Hi, I'd like you to design a self-propelled walk-behind petrol lawn mower with a rotary blade. It's for homeowners with medium-sized, uneven lawns who are tired of pushing and raking. It should cut at least 480 mm in one pass, fit through a 700 mm garden gate, drive itself at 3.5 to 5 km/h and collect at least 50 litres of clippings, up to 8 kg when wet. Cutting height must run from 40 mm or lower to 80 mm or higher, in steps of 10 mm at most. Ruts and roots of 30 mm are normal. The hands should sit 0.9 to 1.15 m above the ground, and the drive and height controls should take no more than 60 N. Two people lift it into a car, so keep it under 50 kg dry. Buyers must be able to put up the handle and change the height without tools.

The engine is already contracted: 190 cc, 2.8 kW, governed at 3,100 rpm, with a 25 mm vertical shaft that reaches 80.2 mm below its mounting face. The shaft has a 3/16 in keyway and a 3/8-24 thread in its end. Three M10 holes sit on a 203.2 mm circle. One cable frees its flywheel brake and trips its spring starter; that takes 18 mm of pull at up to 60 N.

We plan 100,000 a year, and factory cost has to stay below 230 dollars, engine included. The safety rules are fixed: blade tips no faster than 96.5 m/s, two separate actions to start the blade, and the blade at rest within 3 s of letting go.

The designer's answer:

**Getting a wide cut through the gate**

I start with the width. A 533 x 58 mm blade sweeps 535.6 mm over its rounded corners, and at 3,100 rpm its tips run at 325 rad/s x 0.268 m = 86.9 m/s, inside the limit. The chamber round it is a drawn shell of 282 mm outside radius, or 295 mm at the bead round its lower edge. A wheel with its height adjuster takes 90 mm from the bracket's inner face to the hubcap. Outside the shell at its widest, that makes 2 x (295 + 90) = 770 mm, too wide for the gate. So I put the wheels ahead of and behind the widest point, where the deck is only 400 mm across. The mower comes out about 590 mm wide.

The deck is 2 mm DC01. Cast aluminium would also work, but at 100,000 a year a drawn and pierced steel shell suits the cost limit better, and 2 mm keeps the mass down. Three sheet baffles are welded inside. Two of them lead the grass up a ramp and out through an opening 88 mm high in the rear wall.

**Which wheels to drive**

Rear drive would grip better with a full bag. But a shaft between the rear height pivots would run about 30 mm behind the rear wall, across the top of the bag's mouth. I drive the front wheels and accept the loss. If the mass sits midway between the axles, the front pair carries about 200 N, and 100 N of bag and grass takes about 40 N of that away.

The belt must stay out of the grass. A 51 mm nylon spacer lifts the engine above a well in the deck, so the belt runs forward above the crown. Steel sleeves in the spacer take the clamp load of the engine bolts. The shaft then ends 55 mm above the blade, and a keyed sintered adapter bridges that distance. It also carries the die-cast engine pulley.

The reduction has three stages: belt 46/25.5 on the pitch radii, a ten-start worm on a 38-tooth gear, and a 14-tooth pinion inside a 56-tooth ring in each front wheel. Together they give 27.4 to 1, so the 203 mm wheels turn at 113 rpm and the mower does 4.3 km/h without slip. If the gearbox did the wheel stage too, with the same worm, its gear would need 152 teeth and be 263 mm across, larger than the wheel.

The ring has a second use. The front axle sits on an arm that swings about the output shaft, so the gears keep their 42 mm centre distance at every height and the gearbox stays still.

I size the drive for 1.5 N m at the worm. That is 5.7 N m on the output shaft without losses, below the 8 N m rating of the roller clutch in each pinion, even if one wheel takes it all. The clutches let a wheel overrun in turns. Pulled backward, though, they lock and turn the gearbox and the slack belt's pulley, which the user will feel.

The belt itself is the drive clutch. Squeezing the lever swings an idler into its back. The cable pulls through a spring of 7.4 N/mm, squeezed by 11 mm, so the load is about 82 N and cable tolerance changes it little. With the cable 60 mm and the hand 100 mm from the pivot, the lever takes 82 x 60 / 100 = 49 N.

**Height at four corners**

One lever for all four wheels would need rods past the engine and a spring to help lift the whole machine. Four separate levers need no rods and lift one corner at a time, but the rear ones need helper springs too and the user has to set each one. Each lever is a 1.5 mm spring-steel leaf whose pin drops into one of seven notches. The front arm of 42 mm swings 35 degrees each way, which gives 48 mm; the rear arm of 75 mm swings 19 degrees each way, which also gives 48 mm. One more notch at the bottom would cut at about 33 mm, but it would hang the blade's centre screw only 24 mm above the ground, too low for a 30 mm root. Bending the leaf far enough to free the pin takes about 49 N at the front and 36 N at the rear.

For 30 mm roots I make the rear wheels 356 mm. A wheel that size needs a push of about 0.67 of its load to climb such a step; a 203 mm wheel needs about its full load.

**Handle, bag and controls**

Tipping the mower back to turn it takes about 200 N at the grip. The handle is 22 x 1.5 mm S355 tube. Just above its flattened foot each leg sees 100 N x 675 mm = 67 N m, or about 146 MPa. Pins, hairpins and knobs hold it, so it goes up without tools.

The bag hangs by hooks on the door's rod. With 100 N in it, the two 7 mm side wires would each see about 17 N m, near 500 MPa and above the yield of S355. Struts from the foot of the mouth therefore prop the frame. With the bag off, a sprung steel door closes the outlet. It is 176 mm long; 9 mm more would bring its edge down to 24 mm above the ground at the lowest cut. The trailing shield hangs behind the door. With its wire under the deck's edge, the bracket feet that hold it would be only 18 mm above the ground, and a 30 mm root would catch them.

For the two-action start, the bail moves alone until a button pushes a pin in front of the brake cable's lever. Bail and lever then move together and draw about 20 mm of cable. Letting go returns both and lifts the pin.

**Making and assembling it**

Brackets, arms and height levers are stampings. The gearbox halves are die cast, then milled and bored where bushes and dowels sit. The wheel pinions and the adapter are pressed and sintered, because their outlines run along one axis. The gearbox's helical gear starts as a sintered blank and is hobbed. Wheels, covers and knobs are moulded with draft. The bail and bag frame are formed wire. I buy the engine, belt, bushes, seals, roller clutches, idler pulley, cables and most fasteners.

Baffles go into the deck first, then spacer, engine and the blade unit. Side plug, rear brackets, shield, lower handle, bag with door, and rear levers follow. The gearbox is closed and hung between the front height plates as one axle unit, and the wheels go on. The belt has to be laid inside the idler and its guide finger before the driven pulley is tightened. The cover and the upper handle with its controls come last.

**Check against the brief**

- Cut: 535.6 mm, met. Gate: about 590 mm wide, met.
- Speed: 4.3 km/h without slip, met. Belt grip and traction are to be tested.
- Bag: about 60 litres from its panel sizes, met as volume. How full the blade's air packs it, and its strength with 8 kg of wet grass, are to be tested.
- Cutting height: 40 to 88 mm, met. Largest step: 8.5 mm, met.
- Ruts and roots of 30 mm: clearance on level ground met, except at the lowest cut, where it isn't certain. There the blade's centre screw and the feet of the rear brackets hang only about 30.4 mm above the ground, the shut rear door 31 mm and the deck's edge 34 mm. Play in wheels and adjusters can use up the 0.4 mm, so before release the feet must move up with the shield's wire, and the centre screw needs a thinner washer. Climbing roots is to be tested: the front pair needs about 200 N of push from drive and user together, and must grow if that is too much.
- Grip: 1.02 m, moving about 24 mm either way with the cutting height, met.
- Control forces: 49 N at worst by calculation to free a height lever, met. The drive lever also takes 49 N, but without cable friction, which may add only 11 N; that limit isn't shown until the friction is measured, and above it the cable needs a slicker liner or wider bends. Raising a rear corner by its lever alone takes about 100 x 75 / 110 = 68 N with the bag empty and more with it full, which misses the limit unless the user takes some weight off that corner. A full bag puts about 170 N on it, so before release each rear arm needs a helper spring of about 10 N m, midway between 100 N x 0.075 m = 7.5 N m and 170 N x 0.075 m = 12.8 N m. That leaves about 25 N at the lever; on hard ground a corner raised alone takes more weight, which is to be tested. How the spring's coil and legs fit into the 23 mm between lever and tyre has still to be worked out.
- Mass: about 41 kg, met.
- Handle and height without tools: met.
- Engine: shaft, bolt circle and cable pull (about 20 mm), met.
- Tip speed 86.9 m/s and two-action start: met. Stopping in 3 s depends on the engine's brake and is to be tested.
- Cost: not costed, so the 230 dollars are still open; all pieces and the engine must be priced before release. The drawn deck, single-speed belt drive, stamped levers and moulded wheels serve it.

Weak spots: a new belt means loosening the driven pulley, and the side plug is held by its spring alone, without a latch. A thrown stone could knock the plug open, so before release it needs a latch that only a hand can free; how it catches on the deck's curved wall has still to be worked out. Between the shut rear door and the trailing shield a gap of about 5 mm is left, and what can fly through it is to be tested. The handle's M6 locking bolts also sit loosely in 9 mm bracket holes. If a knob is loose, their square necks leave about 0.6 mm of play each way, which is roughly 10 mm at the grip. The holes must be closed up to fit the necks, which are 8.5 mm across corners.

The model doesn't yet include what is needed before release: the rear helper springs, the side plug's latch, the higher bracket feet, the thinner centre washer and the closer bolt holes.

design.py (build123d, millimetres) builds the pieces and their assembly, and ends with product, the parts list, where each made piece names the folder of its shop programs. Its other words: bodies: what moves as one, the first standing still; joins: how the copies of a body hold; joints: a tree, each at 0 in the pose drawn; stops: copies that meet at the end of a range; couples: gears, screws, belts and cables; followers: pushed along until they touch; rolls: how it runs on the floor; springs: their two ends; cables: drawn only; order: each copy with the way it comes from, and how far; show: about six seconds of the product at work; along: threaded on before the wire is fixed; limbs: a latch, tab or flap that bends as part of its piece; carries: the load of its use; yearly: how many are made in a year; spec: the ratings, loads, sizes and flows of such a product. Part 1 of 4:

FILE: design.py
"""Self-propelled rotary mower: +x forward, +y left, the crankshaft on the z axis."""

from functools import cache
from math import acos, asin, atan, atan2, cos, degrees, hypot, pi, radians, sin, sqrt, tan
from typing import NamedTuple

from build123d import *


RIGHT, LEFT = SIDES = -1, 1
UP, DOWN = (Align.CENTER, Align.CENTER, Align.MIN), (Align.CENTER, Align.CENTER, Align.MAX)


def polar(r, angle, about=(0, 0)):
    return about[0] + r * cos(radians(angle)), about[1] + r * sin(radians(angle))


def beside(side, place, out, angle=0):
    """A frame at place (x, z), out from the middle plane, with its z outward and its x at angle above forward."""
    dx, dz = polar(1, angle)
    return Plane((place[0], side * out, place[1]), (dx, 0, dz), (0, side, 0)).location


def aim(point, way, x_way=None):
    return Plane(point, x_dir=x_way, z_dir=way).location


def outline(*corners):
    """A face through corners (x, y) or (x, y, radius)."""
    with BuildSketch() as face:
        Polygon(*[c[:2] for c in corners], align=None)
        for x, y, *radius in corners:
            if radius:
                fillet(face.vertices().sort_by_distance((x, y, 0))[0], *radius)
    return face.sketch


def turned(*corners):
    """A solid of revolution about z through corners (r, z) or (r, z, radius)."""
    with BuildPart() as solid:
        with BuildSketch(Plane.XZ):
            add(outline(*corners))
        revolve(axis=Axis.Z)
    return solid.part


def drafted(face, z0, z1, draft=1, edge=0):
    """The face at z0 drawn to z1, narrowing by draft, with the far edge rounded."""
    with BuildPart() as solid:
        with BuildSketch(Plane.XY.offset(z0)):
            add(face)
        extrude(amount=abs(z1 - z0), dir=(0, 0, 1 if z1 > z0 else -1), taper=draft)
        if edge:
            fillet(solid.faces().sort_by(Axis.Z)[-(z1 > z0)].edges(), edge)
    return solid.part


def inset(face, by):
    with BuildSketch() as smaller:
        add(face)
        if by:
            offset(amount=-by)
    return smaller.sketch


def oblong(length, width, radius, at=(0, 0)):
    with BuildSketch() as face:
        with Locations(at):
            RectangleRounded(length, width, radius)
    return face.sketch


def creases(solid):
    """The edges above a solid's base at which two faces meet at an angle."""
    base, faces, found = solid.bounding_box().min.Z + 0.1, [(face, face.edges()) for face in solid.faces()], []
    for edge in solid.edges():
        normals = [face.normal_at(edge @ 0.5) for face, edges in faces if edge in edges]
        if (edge @ 0.5).Z > base and normals[0].get_angle(normals[-1]) > 5:
            found.append(edge)
    return found


def bore(places, d, plane=Plane.XY, reach=600):
    """Cuts holes right through the part that is being built."""
    for place in places:
        add(plane * Pos(*place, -reach) * Solid.make_cylinder(d / 2, 2 * reach), mode=Mode.SUBTRACT)


def cored(places, d, narrow, wide):
    """Cuts moulded holes, d across at the level narrow, with draft toward the level wide."""
    with Locations(*places):
        add(turned((0, narrow), (d / 2, narrow), (d / 2 + abs(wide - narrow) / 100, wide), (0, wide)), mode=Mode.SUBTRACT)


def bent(points, radius):
    with BuildLine() as path:
        FilletPolyline(*points, radius=radius) if len(points) > 2 else Line(*points)
    return path.wire()


def swept(path, d, wall=0):
    """Wire or tube along a path."""
    with BuildPart() as stock:
        with BuildSketch(Plane(path @ 0, z_dir=path % 0)):
            Circle(d / 2)
            if wall:
                Circle(d / 2 - wall, mode=Mode.SUBTRACT)
        sweep(path=path)
    return stock.part


class Blank(NamedTuple):
    """Sheet in the flat. A bend is (a, b, angle, inner radius): it starts on the line a to b, and its flange lies to the left."""
    flat: Sketch
    t: float
    bends: tuple = ()


def k_factor(radius, t):
    return 0.38 if radius <= t else 0.43 if radius <= 3 * t else 0.5


def allowance(angle, radius, t):
    return radians(abs(angle)) * (radius + k_factor(radius, t) * t)


def folded(blank):
    flat, t, bends = blank
    sheet = Solid.extrude(flat.face(), (0, 0, t))
    for a, b, angle, radius in reversed(bends):
        a, b, width = Vector(a), Vector(b), allowance(angle, radius, t)
        line, length = Plane(a, b - a, (0, 0, 1)), (b - a).length
        hinge = Axis(a + (0, 0, t + radius if angle > 0 else -radius), (b - a) * angle)
        halves = sheet.cut(Solid.make_box(length + 0.2, width, t + 2, line.shift_origin(a - line.x_dir * 0.1).offset(-1))).solids()
        stays, flange = halves.sort_by(lambda s: -s.distance_to((a + b) / 2 + line.y_dir * width))
        section = Face(Wire.make_polygon([a, b, b + (0, 0, t), a + (0, 0, t)]))
        sheet = stays.fuse(Solid.revolve(section, abs(angle), hinge), flange.translate(line.y_dir * -width).rotate(hinge, abs(angle))).solid()
    return sheet


def handed(part, side):
    """Pieces are drawn for the right side."""
    return part if side == RIGHT else part.mirror(Plane.XZ)


class Torsion(NamedTuple):
    """A coil along z. Its legs end at tips (radius, angle), where stubs turn outward along the axis; it pushes the first anticlockwise."""
    d: float
    r: float
    height: float
    turns: int
    tips: tuple
    stubs: tuple
    preload: float

    def roots(self):
        return [angle + way * degrees(acos(self.r / reach)) for way, (reach, angle) in zip((1, -1), self.tips)]

    def eye(self, leg, hole):
        """The middle of a hole on whose side that leg's stub bears."""
        reach, angle = self.tips[leg]
        return polar(reach, angle + (2 * leg - 1) * degrees((hole - self.d) / 2 / reach))

    def ends(self):
        return [(*polar(*tip), z) for tip, z in zip(self.tips, (-self.stubs[0], self.height + self.stubs[1]))]

    def legs(self):
        runs = [[(*polar(self.r, root), z), (*end[:2], z), end] for root, z, end in zip(self.roots(), (0, self.height), self.ends())]
        return [bent(run if stub else run[:2], 2 * self.d) for run, stub in zip(runs, self.stubs)]


def coiled(spring):
    half = spring.d / 2 + 0.03
    with BuildPart() as part:
        add(turned((spring.r - half, -half), (spring.r + half, -half), (spring.r + half, spring.height + half), (spring.r - half, spring.height + half)))
        add([swept(leg, spring.d) for leg in spring.legs()])
    return part.part


class Gear(NamedTuple):
    m: float
    z: int
    helix: float = 0
    shift: float = 0
    backlash: float = 0.15

    @property
    def r(self):
        return self.m * self.z / 2 / cos(radians(self.helix))


def teeth(gear, tip=1, root=1.25, grow=0):
    """The section of 20 degree involute teeth, one of them on the x axis. A worm's flanks are straight along its axis instead."""
    m, z, helix, shift, backlash = gear
    pressure = atan(tan(radians(20)) / cos(radians(helix)))
    base, low, high = gear.r * cos(pressure), gear.r + m * (shift - root) + grow, gear.r + m * (shift + tip) + grow
    half = (pi / 2 + 2 * shift * tan(radians(20))) / z + (grow - backlash / 2) / gear.r + tan(pressure) - pressure
    start = max(base, low)
    flank = [(r, degrees(half - (tan(pressure) * r / gear.r - pressure if helix > 45 else tan(acos(base / r)) - acos(base / r)))) for r in (start, (start + high) / 2, high)]
    with BuildSketch() as section:
        with BuildLine():
            for middle in [360 * k / z for k in range(z)]:
                for way in (-1, 1):
                    ThreePointArc(*[polar(r, middle + way * angle) for r, angle in flank])
                    if low < base:
                        Line(*[polar(r, middle + way * flank[0][1]) for r in (low, base)])
                Line(polar(high, middle - flank[2][1]), polar(high, middle + flank[2][1]))
                Line(polar(low, middle + flank[0][1]), polar(low, middle + 360 / z - flank[0][1]))
        make_face()
    return section.sketch


def helical(gear, width):
    twist = degrees(width * tan(radians(gear.helix)) / gear.r)
    return Solid.extrude_linear_with_rotation((Pos(0, 0, -width / 2) * Rot(0, 0, -twist / 2) * teeth(gear)).face(), (0, 0, 0), (0, 0, width), twist)


# ---------------------------------------------------------------- deck

DECK_T, DECK_R, SIDE = 2, 282, 200  # SIDE: half the width over the tail and the front pads
SKIRT_Z, CROWN_Z, SHOULDER = 58, 182, 65  # the crown is level all round
WELL_Z, WELL_R, WELL_RIM, THROAT = 152, 138, 180, 150
BEAD_R, BEAD_Z = 295, 72
PAD_X, PAD_Y, PAD_Z = 280, 135, 148
DOOR_HINGE, DOOR_GAP, TAIL_SLOPE = (-230, 208), 1, 60
TAIL = Plane((DOOR_HINGE[0], 0, DOOR_HINGE[1]), (0, 1, 0), (-sin(radians(TAIL_SLOPE)), 0, cos(radians(TAIL_SLOPE)))).offset(-DOOR_GAP)  # the rear wall, on which door or bag lies all round the outlet
SILL_Z, LINTEL_Z, TONGUE_Y = 76, 164, 82
REAR_OUTLET = outline((-104, SILL_Z, 10), (TONGUE_Y, SILL_Z, 10), (TONGUE_Y, LINTEL_Z, 10), (-146, LINTEL_Z, 10))  # y and z
SIDE_OUTLET = oblong(130, 52, 16, (55, 118))  # x and z
ENGINE_BOLTS = [polar(203.2 / 2, -41 + 120 * k) for k in range(3)]  # the 8 in bolt circle of vertical-shaft engines
REAR_BOLTS, FRONT_BOLTS = [(-238, 100), (-278, 78)], [(228, 122), (244, 92)]  # x and z
COVER_SCREWS, STAY_SCREW, HINGE_SCREWS = [(238, side * 176) for side in SIDES], (260, 170), [(37, -192), (77, -192)]
FOOT_LINE, FOOT_SLOPE = 8, 45  # the second screw of the gearbox's stay stands on the shoulder
STAY_FOOT = Rot(0, 0, FOOT_LINE) * Pos(DECK_R - SHOULDER, 0, CROWN_Z - SHOULDER) * Rot(0, FOOT_SLOPE, 0) * Pos(0, 0, SHOULDER)
DRAINS, DRAIN_D = [polar(127, angle) for angle in (0, 180)], 6  # they let rain and spilt fuel out of the well round the engine's spacer
M6_HOLE, M8_HOLE, M10_HOLE, SHEET_PILOT, SHEET_CLEAR = 6.6, 9, 11, 3.8, 5.2
BAFFLE_T, BAFFLE_ARC, BAFFLE_Z, BAFFLE_H = 1.5, 112, 62, 50


@cache
def deck_form(t=0, low=SKIRT_Z, blended=True):
    """All that lies t inside the deck's outer face, down to low."""
    with BuildPart() as form:
        with BuildSketch(Plane.XY.offset(low)) as plan:
            Circle(DECK_R - t)
            Rectangle(450, 2 * (SIDE - t), align=(Align.MAX, Align.CENTER))
            fillet(plan.vertices().filter_by_position(Axis.X, -DECK_R, 0), 20 + t)
        extrude(amount=CROWN_Z - t - low)
        fillet(form.faces().sort_by(Axis.Z)[-1].edges().sort_by(Axis.X)[1:], SHOULDER - t)
        split(bisect_by=TAIL.offset(-t), keep=Keep.BOTTOM)
        fillet(form.faces().filter_by(TAIL)[0].edges().filter_by(Axis.Y, reverse=True)[0], 12 - t)
        add(turned((0, WELL_Z - t), (WELL_R + t / 3, WELL_Z - t), (WELL_RIM + t / 3, CROWN_Z - t), (0, CROWN_Z - t)), mode=Mode.SUBTRACT)
        for ring, radius in ((0, 25 + t), (-1, 25 - t)):
            fillet(form.edges().filter_by(lambda edge: edge.is_closed).sort_by(Axis.Z)[ring], radius)
        bead = turned((0, low), (BEAD_R - t, low), (BEAD_R - t, BEAD_Z - 0.6 * t, 8 - t), (DECK_R - t, BEAD_Z + 7 - 0.6 * t), (0, BEAD_Z + 7 - 0.6 * t))
        add(bead.rotate(Axis.Z, 180))
        for side in SIDES:
            pad = oblong(130 - 2 * t, SIDE - PAD_Y - 2 * t, 22 - t, (PAD_X - 65, side * (SIDE + PAD_Y) / 2))
            add(drafted(pad, low, PAD_Z - t, 0, 12 - t))
        if blended:
            fillet(creases(form.part), 5 + t)
    return form.part


DECK_HOLES = [([(0, 0)], THROAT, WELL_Z), (ENGINE_BOLTS, M10_HOLE, WELL_Z), (DRAINS, DRAIN_D, WELL_Z), ([*COVER_SCREWS, STAY_SCREW], SHEET_PILOT, PAD_Z), (HINGE_SCREWS, SHEET_PILOT, CROWN_Z)]


def make_deck():
    with BuildPart() as deck:
        add(deck_form())
        add(deck_form(DECK_T, SKIRT_Z - 10), mode=Mode.SUBTRACT)
        add(Plane.YZ * drafted(REAR_OUTLET, DOOR_HINGE[0], -350, 0), mode=Mode.SUBTRACT)
        add(Plane.XZ * drafted(SIDE_OUTLET, SIDE, BEAD_R, 0), mode=Mode.SUBTRACT)
        for places, d, _ in DECK_HOLES:
            bore(places, d)
        bore([(0, 0)], SHEET_PILOT, Plane(STAY_FOOT), 5)
        for side in SIDES:
            bore(REAR_BOLTS + FRONT_BOLTS, M8_HOLE, Plane.XZ.offset(side * SIDE), 10)
    return deck.part


BAFFLE_R = DECK_R - DECK_T - BAFFLE_T


def make_baffle():
    """Carries the cutting chamber's wall across the front pads."""
    with BuildPart() as baffle:
        with BuildSketch(Plane.XZ):
            with Locations((BAFFLE_R, 0)):
                Rectangle(BAFFLE_T, BAFFLE_H, align=Align.MIN)
        revolve(axis=Axis.Z, revolution_arc=BAFFLE_ARC)
    return baffle.part


# Two rear baffles lead the grass off the chamber's right wall, up a ramp and through the outlet
WALL_RISE, WALL_Z = tan(radians(TAIL_SLOPE)), TAIL.origin.Z - DECK_T / cos(radians(TAIL_SLOPE))
SILL_X, RAMP, RAMP_R, RAMP_LAP, GUIDE_START, GUIDE_WAY, CUTOFF_X, CUTOFF_WAY = TAIL.origin.X + (SILL_Z - WALL_Z) / WALL_RISE, 8, 274, 15, (105.5, -195), 140.3, -270, 62
CUTOFF_Y = TONGUE_Y + BAFFLE_T * (2 - cos(radians(CUTOFF_WAY)))
CHUTE = Pos(SILL_X, 0, SILL_Z) * Rot(0, RAMP, 0) * Pos(0, 0, -BAFFLE_T)
CUTOFF = aim((CUTOFF_X, CUTOFF_Y, BAFFLE_Z), (*polar(1, CUTOFF_WAY - 90), 0), (*polar(1, CUTOFF_WAY), 0))


def chute_blank():
    """The ramp, with a lap on the rear wall under the sill, and the guide that stands on its right edge."""
    def guide(run, up, *radius):
        return *polar(up, GUIDE_WAY + 90, polar(run, GUIDE_WAY, GUIDE_START)), *radius

    t, turn, run = BAFFLE_T, TAIL_SLOPE + RAMP, 131
    lap, first = 2 * t * tan(radians(turn / 2)), guide(run, 0)[1] + 7
    top = [(0, 6, 2), (-24, 6, 2), (-24, 61, 3), (1, 61, 4), (24, 91, 50), (71, 107, 8), (run, 6, 2)]
    with BuildSketch() as flat:
        add(outline(guide(0, -30), *[guide(*corner) for corner in top], guide(run, -3), (lap + 3, first), (lap - RAMP_LAP, first, 3), (lap - RAMP_LAP, TONGUE_Y, 3), (60, TONGUE_Y)))
        with Locations((-SILL_X, 0)):
            Circle(RAMP_R, mode=Mode.SUBTRACT)
        fillet(flat.vertices().sort_by_distance((45, TONGUE_Y, 0))[0], 6)
        with Locations((16, 60)):
            Circle(3, mode=Mode.SUBTRACT)  # drain
    return Blank(flat.sketch, t, [(guide(0, 0), guide(run, 0), 85, t), ((lap, first), (lap, TONGUE_Y), -turn, t)])


def cutoff_blank():
    """Carries the chamber's wall across the tail's left corner; its tongue is the chute's left side."""
    t, roof = BAFFLE_T, CROWN_Z - DECK_T - BAFFLE_Z - 2
    bend, end = allowance(CUTOFF_WAY, t, t), (SIDE - DECK_T - CUTOFF_Y) / sin(radians(CUTOFF_WAY))
    nose = WALL_Z + (CUTOFF_X - t * sin(radians(CUTOFF_WAY)) - TAIL.origin.X) * WALL_RISE - BAFFLE_Z
    tip = -bend - (nose - 6) / WALL_RISE
    with BuildSketch() as flat:
        add(outline((tip, 0, 2), (end, 0, 2), (end, roof, 66), (60, roof, 4), (0, nose), (-bend, nose), (tip, 6, 2)))
        with Locations((end / 2, 8)):
            Circle(3, mode=Mode.SUBTRACT)  # locates it for welding
    return Blank(flat.sketch, t, [((0, 0), (0, nose), -CUTOFF_WAY, t)])


# ---------------------------------------------------------------- engine and blade

ENGINE_Z, SHAFT_D, SHAFT_L, KEY_W = 203, 25, 80.2, 4.76  # the 25 mm x 3-5/32 in mower crankshaft, with a 3/16 in keyway and a 3/8-24 end thread
SHAFT_END = ENGINE_Z - SHAFT_L
CENTRE_D, CENTRE_L, CENTRE_WASHER = 9.525, 82.55, 3.4
SPACER_R, SPACER_H = 121, ENGINE_Z - WELL_Z
SLEEVE_D = 16  # steel sleeves in the nylon spacer take the engine bolts' clamp load
BELT_Z, BELT_W, BELT_H, BELT_PITCH_LINE, BELT_FLANK = 193, 9.5, 6, 2.5, 20  # a 3L V-belt
BLADE_Z, BLADE_T, BLADE_L, BLADE_W = 64, 4, 533, 58
EDGE_L, EDGE_ANGLE, EDGE_LAND = 130, 30, 0.5
WING_L, WING_SKEW, WING_ANGLE, WING_R = 115, 16, 30, 12  # each wing rises from a slanted line that runs out in the trailing edge
BLADE_BOLTS, BLADE_BORE = [(-31.75, 0), (31.75, 0)], 10
ADAPTER_Z, ADAPTER_R, ADAPTER_FLANGE, ADAPTER_H = BLADE_Z + BLADE_T, 20.5, 10, 76
PULLEY_Z, PULLEY_R, EAR_T = ADAPTER_Z + ADAPTER_FLANGE, 28, 6
SHROUD_AT, SHROUD_Z, OIL_CAP, FUEL_CAP = (5, -5), 392, (-24, -115), (-94, 108)
ROPE_EXIT, ROPE_PULL = (-8, -78, 445), 700


def make_engine():
    """Sump, crankcase, finned cylinder and head, spark plug and silencer of the bought engine."""
    with BuildPart() as engine:
        add(turned((0, ENGINE_Z), (SPACER_R - 2, ENGINE_Z), (SPACER_R - 2, ENGINE_Z + 8), (104, ENGINE_Z + 14), (96, 250, 20), (96, SHROUD_Z), (0, SHROUD_Z)))
        with Locations(*[(*place, ENGINE_Z) for place in ENGINE_BOLTS]):
            Cylinder(13, 22, align=UP)
            Cylinder(5, 22, align=UP, mode=Mode.SUBTRACT)
        with Locations((0, 0, ENGINE_Z)):
            Cylinder(SHAFT_D / 2 + 0.05, 60, align=UP, mode=Mode.SUBTRACT)
        with Locations((130, -4, 312)):
            Box(100, 92, 84)
        with Locations(*[(x, -4, 312) for x in range(104, 170, 9)]):
            Box(3, 118, 104)
        add(Plane.YZ * drafted(oblong(130, 106, 8, (-4, 313)), 168, 182, 0))
        with Locations(*[(188, y, 313) for y in range(-64, 60, 8)]):
            Box(14, 3, 102)
        with BuildSketch(Plane.YZ.offset(182)):
            with Locations(*[(y, z) for y in (-50, -4, 44) for z in (274, 352)], (-60, 313), (48, 320)):
                RegularPolygon(8, 6)
        extrude(amount=19)
        add(Plane.YZ * Pos(12, 316) * turned((0, 182), (11, 182), (11, 204), (7, 204), (7, 214), (9, 214), (9, 238, 4), (0, 238)))
        add(swept(bent([(230, 12, 316), (230, -6, 296), (216, -50, 322), (190, -56, 346)], 14), 7))  # plug lead
        add(Plane.XZ * drafted(oblong(112, 92, 18, (136, 326)), -84, -112, 4, 10))  # silencer
        add(Plane.XZ * drafted(oblong(118, 98, 20, (136, 326)), -80, -84, 0))
        add(Plane.XZ * drafted(oblong(112, 92, 18, (136, 326)), -80, -54, 4, 6))
        add(Plane.XZ * drafted(oblong(30, 78, 4, (176, 308)), 60, 72, 2, 2))  # valve cover
        add(Plane.YZ * Pos(-68, 310) * turned((0, 160), (8, 160), (8, 194), (0, 194)))
        add(Plane.XZ * Pos(-44, 248) * turned((0, 70), (9, 70), (9, 118), (12, 118), (12, 128, 2), (0, 128)))  # drain plug
    return engine.part


def make_shroud():
    """Blower housing, recoil starter, tank, caps and air cleaner of the bought engine."""
    with BuildPart() as shroud:
        add(drafted(oblong(306, 282, 52, SHROUD_AT), SHROUD_Z, SHROUD_Z + 12, 0, 2))
        add(drafted(oblong(300, 276, 49, SHROUD_AT), SHROUD_Z + 12, SHROUD_Z + 22, 0))
        add(drafted(oblong(300, 276, 49, SHROUD_AT), SHROUD_Z + 22, SHROUD_Z + 40, 45))
        add(turned((0, 430), (99, 430), (97, 437), (80, 451, 30), (60, 458), (52, 458), (50, 461), (28, 461), (25, 464), (0, 464)))
        for place, out in ((OIL_CAP, RIGHT), (FUEL_CAP, LEFT)):
            add(drafted(oblong(62, 100, 26, (place[0], place[1] + out * 18)), SHROUD_Z + 12, 445, 0), mode=Mode.SUBTRACT)
            with Locations(place):
                add(turned((0, 400), (18, 400), (18, 424), (23, 424), (23, 440, 3), (17, 440), (16, 442), (0, 442)))
                with PolarLocations(22.5, 10):
                    with Locations((0, 0, 431)):
                        Box(5, 7, 14)
        with Locations((*FUEL_CAP, 446)):
            Box(38, 9, 10)  # the starter's safety key
        add(drafted(outline((-146, 120, 40), (-146, -140, 40), (12, -140), (12, -100), (-100, -100, 30), (-100, 120)), 314, SHROUD_Z, 0))  # tank
        add(drafted(outline((-136, -60), (-136, -134, 24), (-86, -134), (-86, -100), (-100, -60)), 282, 314, 0))
        add(Plane.XZ * drafted(outline((100, 368), (195, 368), (195, 392), (183, 402), (100, 402)), -53, 72, 0))  # cylinder duct
        cleaner = outline((16, -136), (162, -136, 22), (162, -91, 22), (100, -91), (100, -100), (16, -100))
        add(drafted(inset(cleaner, 1.5), 236, SHROUD_Z - 24, 0))
        for z0, z1 in ((239, 245), (248, 254), (257, 263), (266, 364)):
            add(drafted(cleaner, z0, z1, 0))
        add(Pos(34, -120) * turned((0, 222), (13, 222, 3), (14, 236), (0, 236)))  # carburettor bowl
        with Locations((70, -118, 378)):
            Box(100, 30, 30)
        with Locations((56, -137, 372)):
            Box(22, 8, 30)  # clip of the air cleaner
        add(Plane.XZ * drafted(outline((98, 368), (132, 368), (132, 372), (98, 372)), 120, 158, 0))  # throttle tab
    return shroud.part


def make_crankshaft():
    with BuildPart() as shaft:
        add(turned((CENTRE_D / 2, SHAFT_END), (SHAFT_D / 2, SHAFT_END), (SHAFT_D / 2, ENGINE_Z + 59.9), (0, ENGINE_Z + 59.9), (0, SHAFT_END + 28), (CENTRE_D / 2, SHAFT_END + 28)))
        with Locations((0, SHAFT_D / 2, SHAFT_END)):
            Box(KEY_W, 6, 40, align=UP, mode=Mode.SUBTRACT)
    return shaft.part


def make_starter_grip():
    with BuildPart() as grip:
        add(turned((0, 0), (8, 0), (10, 48), (0, 48)))
        add(drafted(oblong(72, 20.5, 5), 44, 62, 0, 3))
    return grip.part

def make_engine_spacer():
    with BuildPart() as spacer:
        add(turned((80, 0), (SPACER_R + 3, 0), (SPACER_R + 2.9, 3), (SPACER_R, 6), (SPACER_R - 0.5, SPACER_H), (SPACER_R - 3, SPACER_H), (SPACER_R - 3.6, 3), (83.7, 3), (83.1, SPACER_H), (80.6, SPACER_H)))
        for place in ENGINE_BOLTS:  # ribs and bosses
            with Locations(Rot(0, 0, degrees(atan2(place[1], place[0])))):
                add(drafted(oblong(44, 3.4, 1, (103.5, 0)), 0, SPACER_H, 0.6))
                for y in (-18, 18):
                    add(drafted(oblong(46, 3.4, 1, (103, y)), 0, SPACER_H, 0.6))
            with Locations(place):
                Cone(SLEEVE_D / 2 + 3.8, SLEEVE_D / 2 + 3.2, SPACER_H, align=UP)
                Cone(SLEEVE_D / 2 + 0.2, SLEEVE_D / 2 + 0.7, SPACER_H, align=UP, mode=Mode.SUBTRACT)
        with Locations(Rot(0, 0, BELT_LINE)):
            add(drafted(oblong(70, 84, 1, (100, 0)), SPACER_H, CROWN_Z - WELL_Z, 3), mode=Mode.SUBTRACT)  # the belt's way out
            for side in SIDES:  # guides, against which the slack belt lifts out of the groove
                add(drafted(Pos(54, side * 41.5) * Rot(0, 0, side * 21) * oblong(33, 3.4, 1), 0, SPACER_H, 0.6))
    return spacer.part


def blade_plan(more=0):
    with BuildSketch() as plan:
        RectangleRounded(BLADE_L + 2 * more, BLADE_W + 2 * more, 3)
        Circle(BLADE_BORE / 2, mode=Mode.SUBTRACT)
        with Locations(*BLADE_BOLTS):
            Circle(M6_HOLE / 2, mode=Mode.SUBTRACT)
    return plan.sketch

def blade_form(t):
    """All that lies t above the blade's underside. It turns clockwise from above, so the end on +x leads with its -y edge."""
    root = Vector(BLADE_L / 2 - WING_L, BLADE_W / 2).rotate(Axis.Z, WING_SKEW).Y - t * tan(radians(WING_ANGLE / 2))
    half = [(root, t, WING_R + BLADE_T - t), (root + (32 - t) / tan(radians(WING_ANGLE)), 32)]
    return Rot(0, 0, -WING_SKEW) * (Plane.YZ * drafted(outline(*half, *[(-y, *rest) for y, *rest in half[::-1]]), -290, 290, 0))


def make_blade():
    run = (BLADE_T - EDGE_LAND) / tan(radians(EDGE_ANGLE))
    bevel = Plane.YZ * drafted(outline((-BLADE_W / 2, EDGE_LAND), (run - BLADE_W / 2, BLADE_T), (-BLADE_W / 2, BLADE_T)), BLADE_L / 2 - EDGE_L, BLADE_L / 2, 0)
    with BuildPart() as blade:
        add(drafted(blade_plan(), 0, 30, 0))
        add(blade_form(0), mode=Mode.INTERSECT)
        add(blade_form(BLADE_T), mode=Mode.SUBTRACT)
        with PolarLocations(0, 2):
            add(bevel, mode=Mode.SUBTRACT)
    return blade.part


def adapter_sections():
    """Flange, sleeve, the shaft's bore with its key, and the way for the centre screw."""
    with BuildSketch() as keyed:
        Circle(SHAFT_D / 2 + 0.04)
        with Locations((0, SHAFT_D / 2)):
            Rectangle(KEY_W - 0.06, 5.4, mode=Mode.SUBTRACT)
    return oblong(84, 2 * ADAPTER_R + 6, 20), Face(Wire.make_circle(ADAPTER_R)), keyed.sketch, Face(Wire.make_circle(BLADE_BORE / 2))


def make_blade_adapter():
    flange, sleeve, keyed, way = adapter_sections()
    with BuildPart() as adapter:
        add(drafted(flange, 0, ADAPTER_FLANGE, 0))
        add(drafted(sleeve, 0, ADAPTER_H, 0))
        add(drafted(keyed, SHAFT_END - ADAPTER_Z, ADAPTER_H, 0), mode=Mode.SUBTRACT)
        add(drafted(way, 0, ADAPTER_H, 0), mode=Mode.SUBTRACT)
        bore(BLADE_BOLTS, M6_HOLE)
    return adapter.part


GROOVE_Z, PULLEY_NECK = BELT_Z - PULLEY_Z, ADAPTER_H - ADAPTER_FLANGE + 2
PULLEY_H = GROOVE_Z + 8.5


def pulley_hollow():
    return turned((0, 0), (ADAPTER_R + 1.6, 0), (ADAPTER_R + 0.4, PULLEY_NECK), (SHAFT_D / 2 + 1, PULLEY_NECK + 9), (SHAFT_D / 2 + 0.1, GROOVE_Z - 10), (SHAFT_D / 2 + 0.4, PULLEY_H), (0, PULLEY_H))


def make_engine_pulley(drilled=True):
    floor = BELT_W / 2 - 9 * tan(radians(BELT_FLANK))
    with BuildPart() as pulley:
        add(turned((0, 0), (ADAPTER_R + 5, 0), (ADAPTER_R + 3.6, PULLEY_NECK + 2, 4), (16.5, PULLEY_NECK + 11, 4), (16, GROOVE_Z - 8.5, 1.5), (PULLEY_R, GROOVE_Z - 7), (PULLEY_R, GROOVE_Z - BELT_W / 2),
                   (PULLEY_R - 9, GROOVE_Z - floor, 1), (PULLEY_R - 9, GROOVE_Z + floor, 1), (PULLEY_R, GROOVE_Z + BELT_W / 2), (PULLEY_R, GROOVE_Z + 7), (16, PULLEY_H), (0, PULLEY_H)))
        for way in (1, -1):  # the ears, drafted from the die's parting
            add(Plane.XZ * drafted(outline((-41, -1), (41, -1), (41, EAR_T, 1), (-41, EAR_T, 1)), 0, way * 10, 1.2))
        split(bisect_by=Plane.XY)
        add(pulley_hollow(), mode=Mode.SUBTRACT)
        if drilled:
            bore(BLADE_BOLTS, M6_HOLE, reach=10)
    return pulley.part


# ---------------------------------------------------------------- wheel drive

FRONT_R, REAR_R, TRACK = 101.5, 178, 261  # TRACK: middle plane to a wheel's middle
WHEEL_PINION, WHEEL_RING = Gear(2, 14, shift=0.3), Gear(2, 56, shift=0.3, backlash=-0.25)
WORM, WORM_GEAR, WORM_L, GEAR_W, GEAR_HUB = Gear(1.5, 10, 60, backlash=0.4), Gear(1.5, 38, 30, backlash=0.12), 12, 12, 14.1  # a worm of ten starts and a helical gear
FRONT_ARM, FRONT_AXLE = WHEEL_RING.r - WHEEL_PINION.r, (306, FRONT_R)
OUTPUT, OUTPUT_D, OUTPUT_END, BOX_Y = (FRONT_AXLE[0] + FRONT_ARM, FRONT_R), 12.7, 257.5, 105
CENTRES = WORM.r + WORM_GEAR.r
INPUT = (OUTPUT[0] - CENTRES, BOX_Y)
BELT_LINE = degrees(atan2(INPUT[1], INPUT[0]))
BOX_WALL, BOX_FLANGE, BOX_SIDE, BOX_INNER, BOX_FLOOR, BOX_FOOT, BOX_BOSS = 3, 5, 35, 17.7, 19, 28, 12  # the gearbox is packed with grease, and its faced halves are closed on sealant
BOX_L, BOX_FRONT, BOX_DRAFT, GEAR_ROOM, PINION_ROOM = 115, 42, 2, 36, 18.5
BOX_SCREWS, BOX_DOWELS, DOWEL_D = [(x, side * 28) for x in (22, -62) for side in SIDES], [(-40, side * 28) for side in SIDES], 4
OUTPUT_SEAT, LOWER_SEAT, UPPER_SEAT, UPPER_BUSH = 19.05, 16, 18, 17  # for sintered bushes 1/2 x 3/4 in, 10 x 16 and 12 x 18
SEAL_Y, SEAL_W = 30, 3.2  # lip seals 1/2 x 3/4 x 1/8 in, outside the output bushes
IDLER_Z, IDLER_T, IDLER_ARM, IDLER_ANGLE, IDLER_SWING = 182, 3, 80, 189.5, 24  # the belt's idler, drawn engaged; its swing slackens the belt by 21 mm
IDLER_R, IDLER_FLANGE, IDLER_W, IDLER_HUB = 25, 28.5, 13, 15
BUSH_Z, SPIGOT_D = IDLER_Z + IDLER_T + 0.3, 21.4  # the upper bush is pressed home on the tower's spigot, round which the idler's bracket turns
TOWER = BUSH_Z - OUTPUT[1]
IDLER = polar(IDLER_ARM, IDLER_ANGLE, INPUT)
DRIVEN_R, DRIVEN_T, DRIVEN_FLATS, HUB_T = 48.5, 1.5, 8.5, 2  # the driven pulley is clamped on a hard hub washer
CABLE_Z, CABLE_ARM, CABLE_ANGLE, STAY_T, STAY_TAB, FERRULE_HOLE = 161, 33, 102, 2, -38, 6
LOAD_COIL, LOAD_WIRE, LOAD_L, LOAD_TRAVEL = 12, 1.6, 25, 8.7  # the cable pulls the idler through a spring, which sets the belt's tension
IDLER_SPRING = Torsion(2.5, 16.5, 22, 8, ((32, 165), (32, IDLER_ANGLE)), (15, 11), 85)  # its coils fill the room between stay and bracket, and its stubs stand well through both
GEAR_PIN, CROSS_PIN, HUB_D, OUTPUT_BORE = 9.5, 4, 21, OUTPUT_D + 0.05


def gearbox_form(t, upper):
    """The half on +z of the room inside, grown by t."""
    top = BOX_FLOOR + t
    with BuildPart() as form:
        add(Plane.XZ * turned((0, -BOX_INNER - t), (10, -BOX_INNER - t), (GEAR_ROOM + t, 2 - BOX_INNER - t, 2 + t), (GEAR_ROOM + t, BOX_INNER + t - 2, 2 + t), (10, BOX_INNER + t), (0, BOX_INNER + t)).rotate(Axis.Z, -90))
        split(bisect_by=Plane.XY)
        with Locations((-CENTRES, 0)):
            if upper:
                add(turned((0, 0), (PINION_ROOM + t, 0), (UPPER_SEAT / 2 + 1.2 * t, TOWER - UPPER_BUSH), (UPPER_SEAT / 2 + t, TOWER), (0, TOWER)))
            else:
                add(turned((0, 0), (PINION_ROOM + t, 0), (PINION_ROOM - 0.8 + t, top, 0.3 + 0.4 * t), (LOWER_SEAT / 2 + 1.5 * t, top), (LOWER_SEAT / 2 + 1.3 * t, BOX_FOOT + t), (0, BOX_FOOT + t)))
    return form.part


def dowel_hole(upper):
    return DOWEL_D + (0.03 if upper else -0.03)


def make_gearbox(upper, machined=True):
    with BuildPart() as half:
        add(drafted(oblong(BOX_L, 2 * BOX_SIDE, 9, (BOX_FRONT - BOX_L / 2, 0)), 0, BOX_FLANGE, BOX_DRAFT))
        add(gearbox_form(BOX_WALL, upper))
        add((Plane.XZ * drafted(Face(Wire.make_circle(OUTPUT_SEAT / 2 + 3.5)), -BOX_SIDE, BOX_SIDE, 0)) & drafted(oblong(30, 2 * BOX_SIDE, 1), 0, 15, BOX_DRAFT))
        if upper:
            add(Pos(-CENTRES, 0) * turned((SPIGOT_D / 2, IDLER_Z - OUTPUT[1]), (20, IDLER_Z - OUTPUT[1]), (20, TOWER), (SPIGOT_D / 2 - 0.06, TOWER)), mode=Mode.SUBTRACT)
        else:
            with Locations(*BOX_SCREWS):
                Cone(6.4, 6, BOX_BOSS, align=UP)
        add(gearbox_form(0, upper), mode=Mode.SUBTRACT)
        if machined:
            bore([(0, 0)], OUTPUT_SEAT, Plane.XZ)
            bore(BOX_SCREWS, M6_HOLE if upper else 6)
            bore(BOX_DOWELS, dowel_hole(upper))
    return half.part


THRUST_Z, SHOULDER_Z, SEAT_Z = 3.1 - BOX_FLOOR, TOWER - UPPER_BUSH - 0.3, BELT_Z - DRIVEN_T - HUB_T - OUTPUT[1]
THREAD_Z = SEAT_Z + HUB_T + 2 * DRIVEN_T - 0.8
INPUT_STEPS = [(9.96, 1.5 - BOX_FOOT, THRUST_Z), (22, THRUST_Z, 0), (14, 0, SHOULDER_Z), (11.96, SHOULDER_Z, THREAD_Z), (8, THREAD_Z, THREAD_Z + 14)]  # diameter, from, to


def make_pinion_shaft():
    with BuildPart() as shaft:
        add(helical(WORM, WORM_L))
        for d, z0, z1 in INPUT_STEPS:
            with Locations((0, 0, z0)):
                Cylinder(d / 2, z1 - z0, align=UP)
        with Locations(*[(0, side * (DRIVEN_FLATS / 2 + 5), SEAT_Z) for side in SIDES]):
            Box(20, 10, 10, align=UP, mode=Mode.SUBTRACT)
    return shaft.part


def make_gear():
    with BuildPart() as gear:
        add(helical(WORM_GEAR, GEAR_W).rotate(Axis.Z, 180 / WORM_GEAR.z))
        Cylinder(HUB_D / 2, 2 * GEAR_HUB)
        bore([(0, 0)], OUTPUT_BORE)
        bore([(0, GEAR_PIN)], CROSS_PIN, Plane.XZ)
    return gear.part


SHAFT_FIT, RING_GROOVE, RING_SLOT, RING_T = 0.01, 11.9, 1, 0.9  # for a 1/2 in retaining ring
PINION_HUB, PINION_TEETH, PINION_END, PINION_HUB_D, PINION_BORE = 225.3, 243, 255, 24, 13.2
RING_Y, CLUTCH_D, CLUTCH_SEAT, CLUTCH_L = PINION_END + 0.2, 19.1, 19.05, 22.2  # a drawn-cup roller clutch with needle bearings, 1/2 x 3/4 x 7/8 in


def make_output_shaft():
    with BuildPart() as shaft:
        Cylinder((OUTPUT_D - SHAFT_FIT) / 2, 2 * OUTPUT_END)
        with Locations(*[(0, 0, y) for y in (-RING_Y - RING_SLOT, RING_Y)]):
            add(make_ring(RING_GROOVE, OUTPUT_D, RING_SLOT), mode=Mode.SUBTRACT)
        bore([(0, BOX_Y + GEAR_PIN)], CROSS_PIN, Plane.XZ)
    return shaft.part


def make_wheel_pinion():
    # Its hub takes a roller clutch, so that a wheel can overrun in turns and when pushed
    with BuildPart() as pinion:
        add(drafted(teeth(WHEEL_PINION), PINION_TEETH, PINION_END, 0))
        with Locations((0, 0, PINION_HUB)):
            Cylinder(PINION_HUB_D / 2, PINION_TEETH - PINION_HUB, align=UP)
            Cylinder(CLUTCH_SEAT / 2, CLUTCH_L, align=UP, mode=Mode.SUBTRACT)
        bore([(0, 0)], PINION_BORE)
    return pinion.part


DRIVEN_ROOT = DRIVEN_R - BELT_W / 2 / tan(radians(BELT_FLANK))


def driven_form(t, rim=DRIVEN_R + 4):
    """All that lies above a pulley half's groove side, or t further up."""
    root = DRIVEN_ROOT - t * tan(radians(BELT_FLANK / 2))
    return turned((0, t), (root, t, 6 - t), (rim, t + (rim - root) * tan(radians(BELT_FLANK))), (rim, 20), (0, 20))


def driven_hole():
    with BuildSketch() as hole:
        Circle(6.05)
        Rectangle(20, DRIVEN_FLATS + 0.1, mode=Mode.INTERSECT)
    return hole.sketch


def make_pulley_half():
    with BuildPart() as half:
        add(driven_form(0, DRIVEN_R))
        add(driven_form(DRIVEN_T), mode=Mode.SUBTRACT)
        add(drafted(driven_hole(), -1, 5, 0), mode=Mode.SUBTRACT)
    return half.part


def hub_blank():
    with BuildSketch() as flat:
        Circle(16)
        add(driven_hole(), mode=Mode.SUBTRACT)
    return Blank(flat.sketch, HUB_T)


def belt_path():
    """The pitch line round the engine pulley, the driven pulley and, backwards, the idler."""
    wheels = [(Vector(0, 0), PULLEY_R - BELT_PITCH_LINE), (Vector(INPUT), DRIVEN_R - BELT_PITCH_LINE), (Vector(IDLER), -IDLER_R - BELT_PITCH_LINE)]
    runs = []
    for (a, ra), (b, rb) in zip(wheels, wheels[1:] + wheels[:1]):
        out = (b - a).normalized().rotate(Axis.Z, -degrees(acos((ra - rb) / (b - a).length)))
        runs.append((a + out * ra, b + out * rb))
    with BuildLine() as path:
        for (a, b), (c, _) in zip(runs, runs[1:] + runs[:1]):
            Line(a, b)
            TangentArc(b, c, tangent=b - a)
    return path.wire()


def make_belt():
    path, inner = belt_path(), BELT_W / 2 - BELT_H * tan(radians(BELT_FLANK))
    run = path.edges().filter_by(GeomType.LINE).sort_by(SortBy.LENGTH)[-1]
    back, belly = BELT_PITCH_LINE, BELT_PITCH_LINE - BELT_H
    with BuildPart() as belt:
        with BuildSketch(Plane(run @ 0, (run % 0).cross(Vector(0, 0, 1)), -(run % 0))):
            add(outline((back, -BELT_W / 2), (back, BELT_W / 2), (belly, inner), (belly, -inner)))
        sweep(path=path)
    return belt.part


def idler_blank():
    """x runs along the tab that the drive cable pulls."""
    arm, bend = IDLER_ANGLE - CABLE_ANGLE, allowance(90, IDLER_T, IDLER_T)
    root, drop = 4.5, IDLER_Z - CABLE_Z - IDLER_T
    hole = root - bend - drop
    tip = [Vector(IDLER_ARM + 11, y).rotate(Axis.Z, arm) for y in (-11, 11)]
    with BuildSketch() as flat:
        add(outline((-24, -16, 15), (19, -16, 8), (19, root + 2, 2), (CABLE_ARM - 9, root + 2, 2), (CABLE_ARM - 9, hole - 7, 3), (CABLE_ARM + 9, hole - 7, 3), (CABLE_ARM + 9, 20, 6), (22, 20, 6), *[(p.X, p.Y, 10) for p in tip]))
        for place, d in (((0, 0), SPIGOT_D + 0.3), (polar(IDLER_ARM, arm), 6), (Vector(IDLER_SPRING.eye(1, 3)).rotate(Axis.Z, -CABLE_ANGLE), 3), ((CABLE_ARM, hole), 3)):
            with Locations(place):
                Circle(d / 2, mode=Mode.SUBTRACT)
    return Blank(flat.sketch, IDLER_T, [((CABLE_ARM + 9, root), (CABLE_ARM - 9, root), -90, IDLER_T)])


def stay_blank():
    """Holds the gearbox's tower between two screws, anchors the drive cable and the idler's spring, and keeps the slack belt on the pulley with a finger."""
    def foot(r, across, *radius):
        place = Vector(r, across).rotate(Axis.Z, FOOT_LINE) - Vector(INPUT)
        return place.X, place.Y, *radius

    t, (x, y), seat = STAY_T, (STAY_SCREW[0] - INPUT[0], STAY_SCREW[1] - INPUT[1]), STAY_FOOT.position
    hole = STAY_TAB + allowance(90, t, t) + CABLE_Z - PAD_Z - 2 * t
    low, high, relief = CABLE_ARM - 9, CABLE_ARM + 8, STAY_TAB - 2
    rise, setback = seat.Z - PAD_Z, 2 * t * tan(radians(FOOT_SLOPE / 2))
    knee = hypot(seat.X, seat.Y) + rise / tan(radians(FOOT_SLOPE)) + setback
    toe = knee - allowance(FOOT_SLOPE, t, t) - rise / sin(radians(FOOT_SLOPE)) + setback
    finger, tower = -48, PINION_ROOM + BOX_WALL - (PINION_ROOM - UPPER_SEAT / 2 - 0.2 * BOX_WALL) * (PAD_Z - OUTPUT[1]) / (TOWER - UPPER_BUSH)
    tip = finger + PAD_Z - BELT_Z - 8
    with BuildSketch() as flat:
        add(outline((24, tip, 5), (24, low - 2, 20), (relief + 22, low - 2), (relief + 18, low - 4), (relief, low - 4, 1.5), (relief, low, 1.5), (hole + 6, low, 3), (hole + 6, high, 3), (relief, high, 1.5), (relief, high + 4, 1.5),
                    (x + 10, high + 4, 3), (x + 10, y + 9, 8), (x - 12, y + 9, 8), (x - 12, low, 20), (-30, -22, 40), foot(knee + 3, 9, 2), foot(toe - 8, 9, 6), foot(toe - 8, -9, 6), foot(knee + 14, -9, 8),
                    (6, finger + 5, 2), (12, finger + 5, 2), (12, tip, 5)))
        for place, d in (((0, 0), 2 * tower + 0.2), ((x, y), SHEET_CLEAR), (foot(toe, 0), SHEET_CLEAR), (IDLER_SPRING.eye(0, 3), 3), ((hole, CABLE_ARM), FERRULE_HOLE)):
            with Locations(place):
                Circle(d / 2, mode=Mode.SUBTRACT)
    return Blank(flat.sketch, t, [((STAY_TAB, high), (STAY_TAB, low), 90, t), (foot(knee, -9), foot(knee, 9), FOOT_SLOPE, t), ((24, finger), (12, finger), 90, t)])


COVER_WALL, COVER_LOW, COVER_Z, HUMP_FOOT, HUMP_Z, COVER_Y = 3, 82, 166, 120, 217, SIDE - 2
COVER_PLAN = outline((178, -COVER_Y, 34), (381, -COVER_Y), (379, -60, 400), (404, 120, 250), (384, COVER_Y), (178, COVER_Y, 34))
HUMP = outline((80, -64), (378, -12, 84), (382, 188, 76), (212, 188, 95), (80, 104))
COVER_HOLE, CABLE_WAY = (258, 119), (165, 150, 188)
COVER_WELL = turned((0, PAD_Z + COVER_WALL), (5.6, PAD_Z + COVER_WALL), (7, HUMP_Z), (0, HUMP_Z))


@cache
def cover_form(t):
    with BuildPart() as form:
        add(drafted(inset(COVER_PLAN, t), COVER_LOW, COVER_Z - t, 1.5))
        fillet(form.faces().sort_by(Axis.Z)[-1].edges().filter_by_position(Axis.X, 360, 400), 48 - t)
        fillet(creases(form.part), 8 - t)
        add(drafted(inset(HUMP, t), HUMP_FOOT, HUMP_Z - t, 6, 14 - t))
        fillet([edge for edge in creases(form.part) if (edge @ 0.5).X > 200 and (edge @ 0.5).Z > HUMP_FOOT], 10 + t)
    return form.part


def cover_clearance():
    """What the cover is cut back for: deck, engine spacer, output shaft and drive cable."""
    notch = Plane.XZ * drafted(outline((OUTPUT[0] - 20, 70), (OUTPUT[0] + 20, 70), (OUTPUT[0] + 17, 120, 12), (OUTPUT[0] - 17, 120, 12)), -SIDE, SIDE, 0)
    cable_way = drafted(oblong(50, 14, 6, CABLE_WAY[:2]), COVER_Z, CABLE_WAY[2] + 5, 2)
    return [deck_form(-2, SKIRT_Z, False), turned((0, 100), (SPACER_R + 10, 100), (SPACER_R + 6, 230), (0, 230)), notch, cable_way]


def make_cover():
    with BuildPart() as cover:
        add(cover_form(0))
        add(drafted(inset(COVER_PLAN, -1.5), COVER_LOW, COVER_LOW + 8, 3))  # rim
        add([cover_form(COVER_WALL), drafted(inset(COVER_PLAN, COVER_WALL - 1.5), COVER_LOW, COVER_LOW + 6, 3)], mode=Mode.SUBTRACT)
        add(cover_clearance(), mode=Mode.SUBTRACT)
        add([Pos(*place) * turned((0, PAD_Z), (8, PAD_Z), (9.4, HUMP_Z), (0, HUMP_Z)) & cover_form(1) for place in COVER_SCREWS])
        add(drafted(outline((222, 138, 14), (252, 24, 12), (340, 40, 44), (346, 150, 36)), HUMP_Z, HUMP_Z - 0.8, 30), mode=Mode.SUBTRACT)
        add(drafted(oblong(74, 116, 12, (304, -100)), COVER_Z, COVER_Z - 0.8, 30), mode=Mode.SUBTRACT)
        bore([COVER_HOLE], 8)
        with Locations(*COVER_SCREWS):
            add(COVER_WELL, mode=Mode.SUBTRACT)
        bore(COVER_SCREWS, SHEET_CLEAR)
    return cover.part


# ---------------------------------------------------------------- wheels and height adjusters

PLATE_T, ARM_GAP, ARM_T, LEVER_T, LEVER_W, LEVER_SCREW = 3, 3, 8, 1.5, 22, 22
DETENT_D, DETENT_BODY, DETENT_SHANK, DETENT_HEAD, DETENT_IN, DETENT_BITE, NOTCH_DEPTH = 4.5, 8, 6, (8.5, 1.5), 3.7, 2.5, 6.5  # the pin riveted into each lever
ARM_Y = SIDE + PLATE_T + ARM_GAP
LEVER_Y = ARM_Y + ARM_T
AXLE_Y, AXLE_D, AXLE_L, AXLE_THREAD = LEVER_Y + 2, 12.7, 62.5, 15.8  # axle and lever screws are set with thread locker; the axle's end runs in an arc slot, which stops the arm
HUB_BORE, HUB_IN, HUB_OUT = AXLE_D + 0.3, AXLE_Y - TRACK + 0.2, AXLE_Y + AXLE_L - TRACK - 0.2
SUPPORT_D, SUPPORT_END, CLIP_Y = 20, PINION_HUB - 0.3, LEVER_Y + LEVER_T + 0.15  # the output shaft's bush is the front arm's pivot
SUPPORT_FIT, SUPPORT_LEAD, ARM_PILOT = 0.04, 0.5, 18  # the support is sized and the front arm reamed, so that the wheel's load can't cock its ring on the pinion
SUPPORT_FLANGE, GROOVE_AT, CLIP_GROOVE, SHIM_T = 3, CLIP_Y - SIDE - 0.05, 1.3, 2  # a wave washer in each pivot takes up what plate and paint vary by
PIVOT_L, PIVOT_THREAD = ARM_T + LEVER_T + 0.8, 19.5  # its shoulder clamps the rear bracket between two large washers


class Adjuster(NamedTuple):
    """The axle lies arm behind the pivot; the lever stands at angle in the middle one of seven notches in a rim, and flexes from the edge of its screw's head."""
    pivot: tuple
    arm: float
    angle: float
    step: float
    rim: float
    length: float
    bore: float

    @property
    def axle(self):
        return self.pivot[0] - self.arm, self.pivot[1]


FRONT = Adjuster(OUTPUT, FRONT_ARM, 102, 11.7, 72, 124, SUPPORT_D + 0.2)
REAR = Adjuster((-276, REAR_R), 75, 25, 6.25, 87, 110, AXLE_D + 0.2)


def cut_adjuster(at):
    """Cuts notches and stop slot into the plate that is being sketched."""
    with Locations(at.pivot):
        with PolarLocations(at.rim, 7, at.angle - 3 * at.step, 6 * at.step, endpoint=True):
            RectangleRounded(2 * NOTCH_DEPTH, DETENT_D + 0.5, 1.8, mode=Mode.SUBTRACT)
        half = 3 * at.step - degrees(0.25 / at.arm)
        SlotArc(Edge.make_circle(at.arm, start_angle=180 - half, end_angle=180 + half), M8_HOLE, mode=Mode.SUBTRACT)

def rim_corners(at, margin):
    """Three corners that give the notched rim."""
    half = 3 * at.step + margin
    return [polar(at.rim, at.angle - half, at.pivot), (*polar(at.rim / cos(radians(half)), at.angle, at.pivot), at.rim - 0.1), polar(at.rim, at.angle + half, at.pivot)]


def height_plate_blank():
    rim = rim_corners(FRONT, 7)
    edge = rim[0][0] - 2 * PLATE_T
    with BuildSketch() as flat:
        add(outline((216, 88, 6), (300, 58, 20), (345, 58, 20), (edge - 2, 76, 3), (edge - 2, 84, 1.5), (edge + 12, 84, 3), (edge + 12, 134, 3), (edge - 2, 134, 1.5), (edge - 2, 138, 1.5), (rim[0][0], 142, 3), *rim, (216, 138, 8)))
        cut_adjuster(FRONT)
        with Locations(OUTPUT):
            Circle(SUPPORT_D / 2 + 0.1, mode=Mode.SUBTRACT)
            with PolarLocations(44, 2, 68, 50, endpoint=True):
                SlotOverall(22, 6, mode=Mode.SUBTRACT)
        with Locations(*FRONT_BOLTS):
            Circle(M8_HOLE / 2, mode=Mode.SUBTRACT)
    return Blank(flat.sketch, PLATE_T, [((edge, 134), (edge, 84), 90, PLATE_T)])


def arm_blank(at):
    """The long rear arm reaches on to the lever's pin and bears it in a slot, so that the wheel's load doesn't twist the leaf."""
    pin = polar(at.rim - DETENT_IN, at.angle)
    with BuildSketch() as flat:
        with BuildLine():
            CenterArc((0, 0), at.bore / 2 + ARM_T + 0.5, 0, 360)
            CenterArc((-at.arm, 0), 14, 0, 360)
            CenterArc(*(pin, 13) if at is REAR else (polar(LEVER_SCREW, at.angle), 9), 0, 360)
        make_hull()
        Circle((at.bore if at is REAR else ARM_PILOT) / 2, mode=Mode.SUBTRACT)
        if at is REAR:
            with Locations(pin):
                SlotOverall(DETENT_BODY + 2, DETENT_BODY + 0.3, at.angle, mode=Mode.SUBTRACT)
    return Blank(flat.sketch, ARM_T)


def arm_threads(at):
    return [((-at.arm, 0), 8), (polar(LEVER_SCREW, at.angle), 5)]

def make_arm(at):
    with BuildPart() as arm:
        add(folded(arm_blank(at)))
        for place, d in arm_threads(at):
            bore([place], d)
        if at is FRONT:
            bore([(0, 0)], SUPPORT_D)
    return arm.part


def lever_blank(at):
    """A leaf spring along x, with barbs for its knob; the rear one ends in a finger for its grip."""
    half, eye, tip = LEVER_W / 2, at.bore / 2 + 6, at.length
    if at is FRONT:
        end = [(tip - 24, -half, 10), (tip - 18, -8, 10), (tip - 10, -8, 1), (tip - 8, -9.2, 1), (tip, -7.5, 2)]
        end += [(x, -y, r) for x, y, r in end[::-1]]
    else:
        finger = [(4, -2, 1), (5, -4, 1), (3.4, -12, 2)]
        end = [(tip - 9, -half, 3), (tip - 9, 8, 1), (tip - 4, 8, 1), *[(tip - x, y, r) for x, y, r in finger], *[(tip + x, y, r) for x, y, r in finger[::-1]], (tip + 4, 20, 4), (tip - 16, 20, 4), (tip - 26, half, 6)]
    with BuildSketch() as flat:
        add(outline((-eye, -eye, eye - 1), (eye, -eye, 10), (eye + 14, -half, 10), *end, (eye + 14, half, 10), (eye, eye, 10), (-eye, eye, eye - 1)))
        for x, d in ((0, at.bore), (LEVER_SCREW, 5.2), (at.rim - DETENT_IN, DETENT_SHANK + 0.1)):
            with Locations((x, 0)):
                Circle(d / 2, mode=Mode.SUBTRACT)
    return Blank(flat.sketch, LEVER_T)


def lever_pin_steps(riveted):
    """Diameter, from, to; the lever lies on z = 0."""
    face, (head, height) = SIDE + PLATE_T - LEVER_Y, DETENT_HEAD
    end = [(DETENT_SHANK, 0, LEVER_T), (head, LEVER_T, LEVER_T + height)] if riveted else [(DETENT_SHANK, 0, LEVER_T + height * (head / DETENT_SHANK) ** 2)]
    return [(DETENT_D, face - DETENT_BITE, face + 1), (DETENT_BODY, face + 1, 0), *end]


def make_lever_pin(riveted=True):
    with BuildPart() as pin:
        for d, z0, z1 in lever_pin_steps(riveted):
            with Locations((0, 0, z0)):
                Cylinder(d / 2, z1 - z0, align=UP)
    return pin.part


def make_lever_knob():
    with BuildPart() as knob:
        add(drafted(oblong(28, 12, 4), 22, 38, 3, 3))
        add(drafted(oblong(28, 12, 4), 22, 0, 5))
        with Locations((0, 0, 0)):
            Box(15.4, LEVER_T - 0.3, 16, align=UP, mode=Mode.SUBTRACT)
    return knob.part


GRIP_D, GRIP_BORE, GRIP_L = 14, 7, 22


def make_bearing_support():
    r, flange, root, groove = (SUPPORT_D - SUPPORT_FIT) / 2, SUPPORT_D / 2 + 5, SUPPORT_D / 2 - 0.5, GROOVE_AT
    with BuildPart() as support:
        add(turned((0, -SUPPORT_FLANGE), (flange, -SUPPORT_FLANGE), (flange, 0), (r, 0), (r, groove), (root, groove), (root, groove + CLIP_GROOVE), (r, groove + CLIP_GROOVE), (r, SUPPORT_END - SIDE), (0, SUPPORT_END - SIDE)))
        chamfer(support.edges().group_by(Axis.Z)[-1], SUPPORT_LEAD)
        bore([(0, 0)], OUTPUT_BORE)
    return support.part


HEX_HEAD, HEX_AF = 6.5, 19


def make_shoulder_bolt(shoulder, thread, length):
    """The shoulder's end lies on z = 0."""
    with BuildPart() as bolt:
        with BuildSketch(Plane.XY.offset(shoulder)):
            RegularPolygon(HEX_AF / 2, 6, major_radius=False)
        extrude(amount=HEX_HEAD)
        Cylinder(AXLE_D / 2, shoulder, align=UP)
        Cylinder(thread / 2, length, align=DOWN)
    return bolt.part


FRONT_STRETCH, REAR_STRETCH, RIM_RIDGE = 2, 3, 1.5  # the tyres are stretched by about 2 percent over a ridge on the rim


def rim_face(r, half):
    return [(r - 0.4, half), (r, 3), (r + RIM_RIDGE, 1.5), (r + RIM_RIDGE, -1.5), (r, -3), (r - 0.4, -half)]


REAR_RIM, REAR_FELLOE, SPOKES, SPOKE_ANGLE, DRUM_R, DRUM_OUT = 158, 140, 6, 57, 36.5, 29
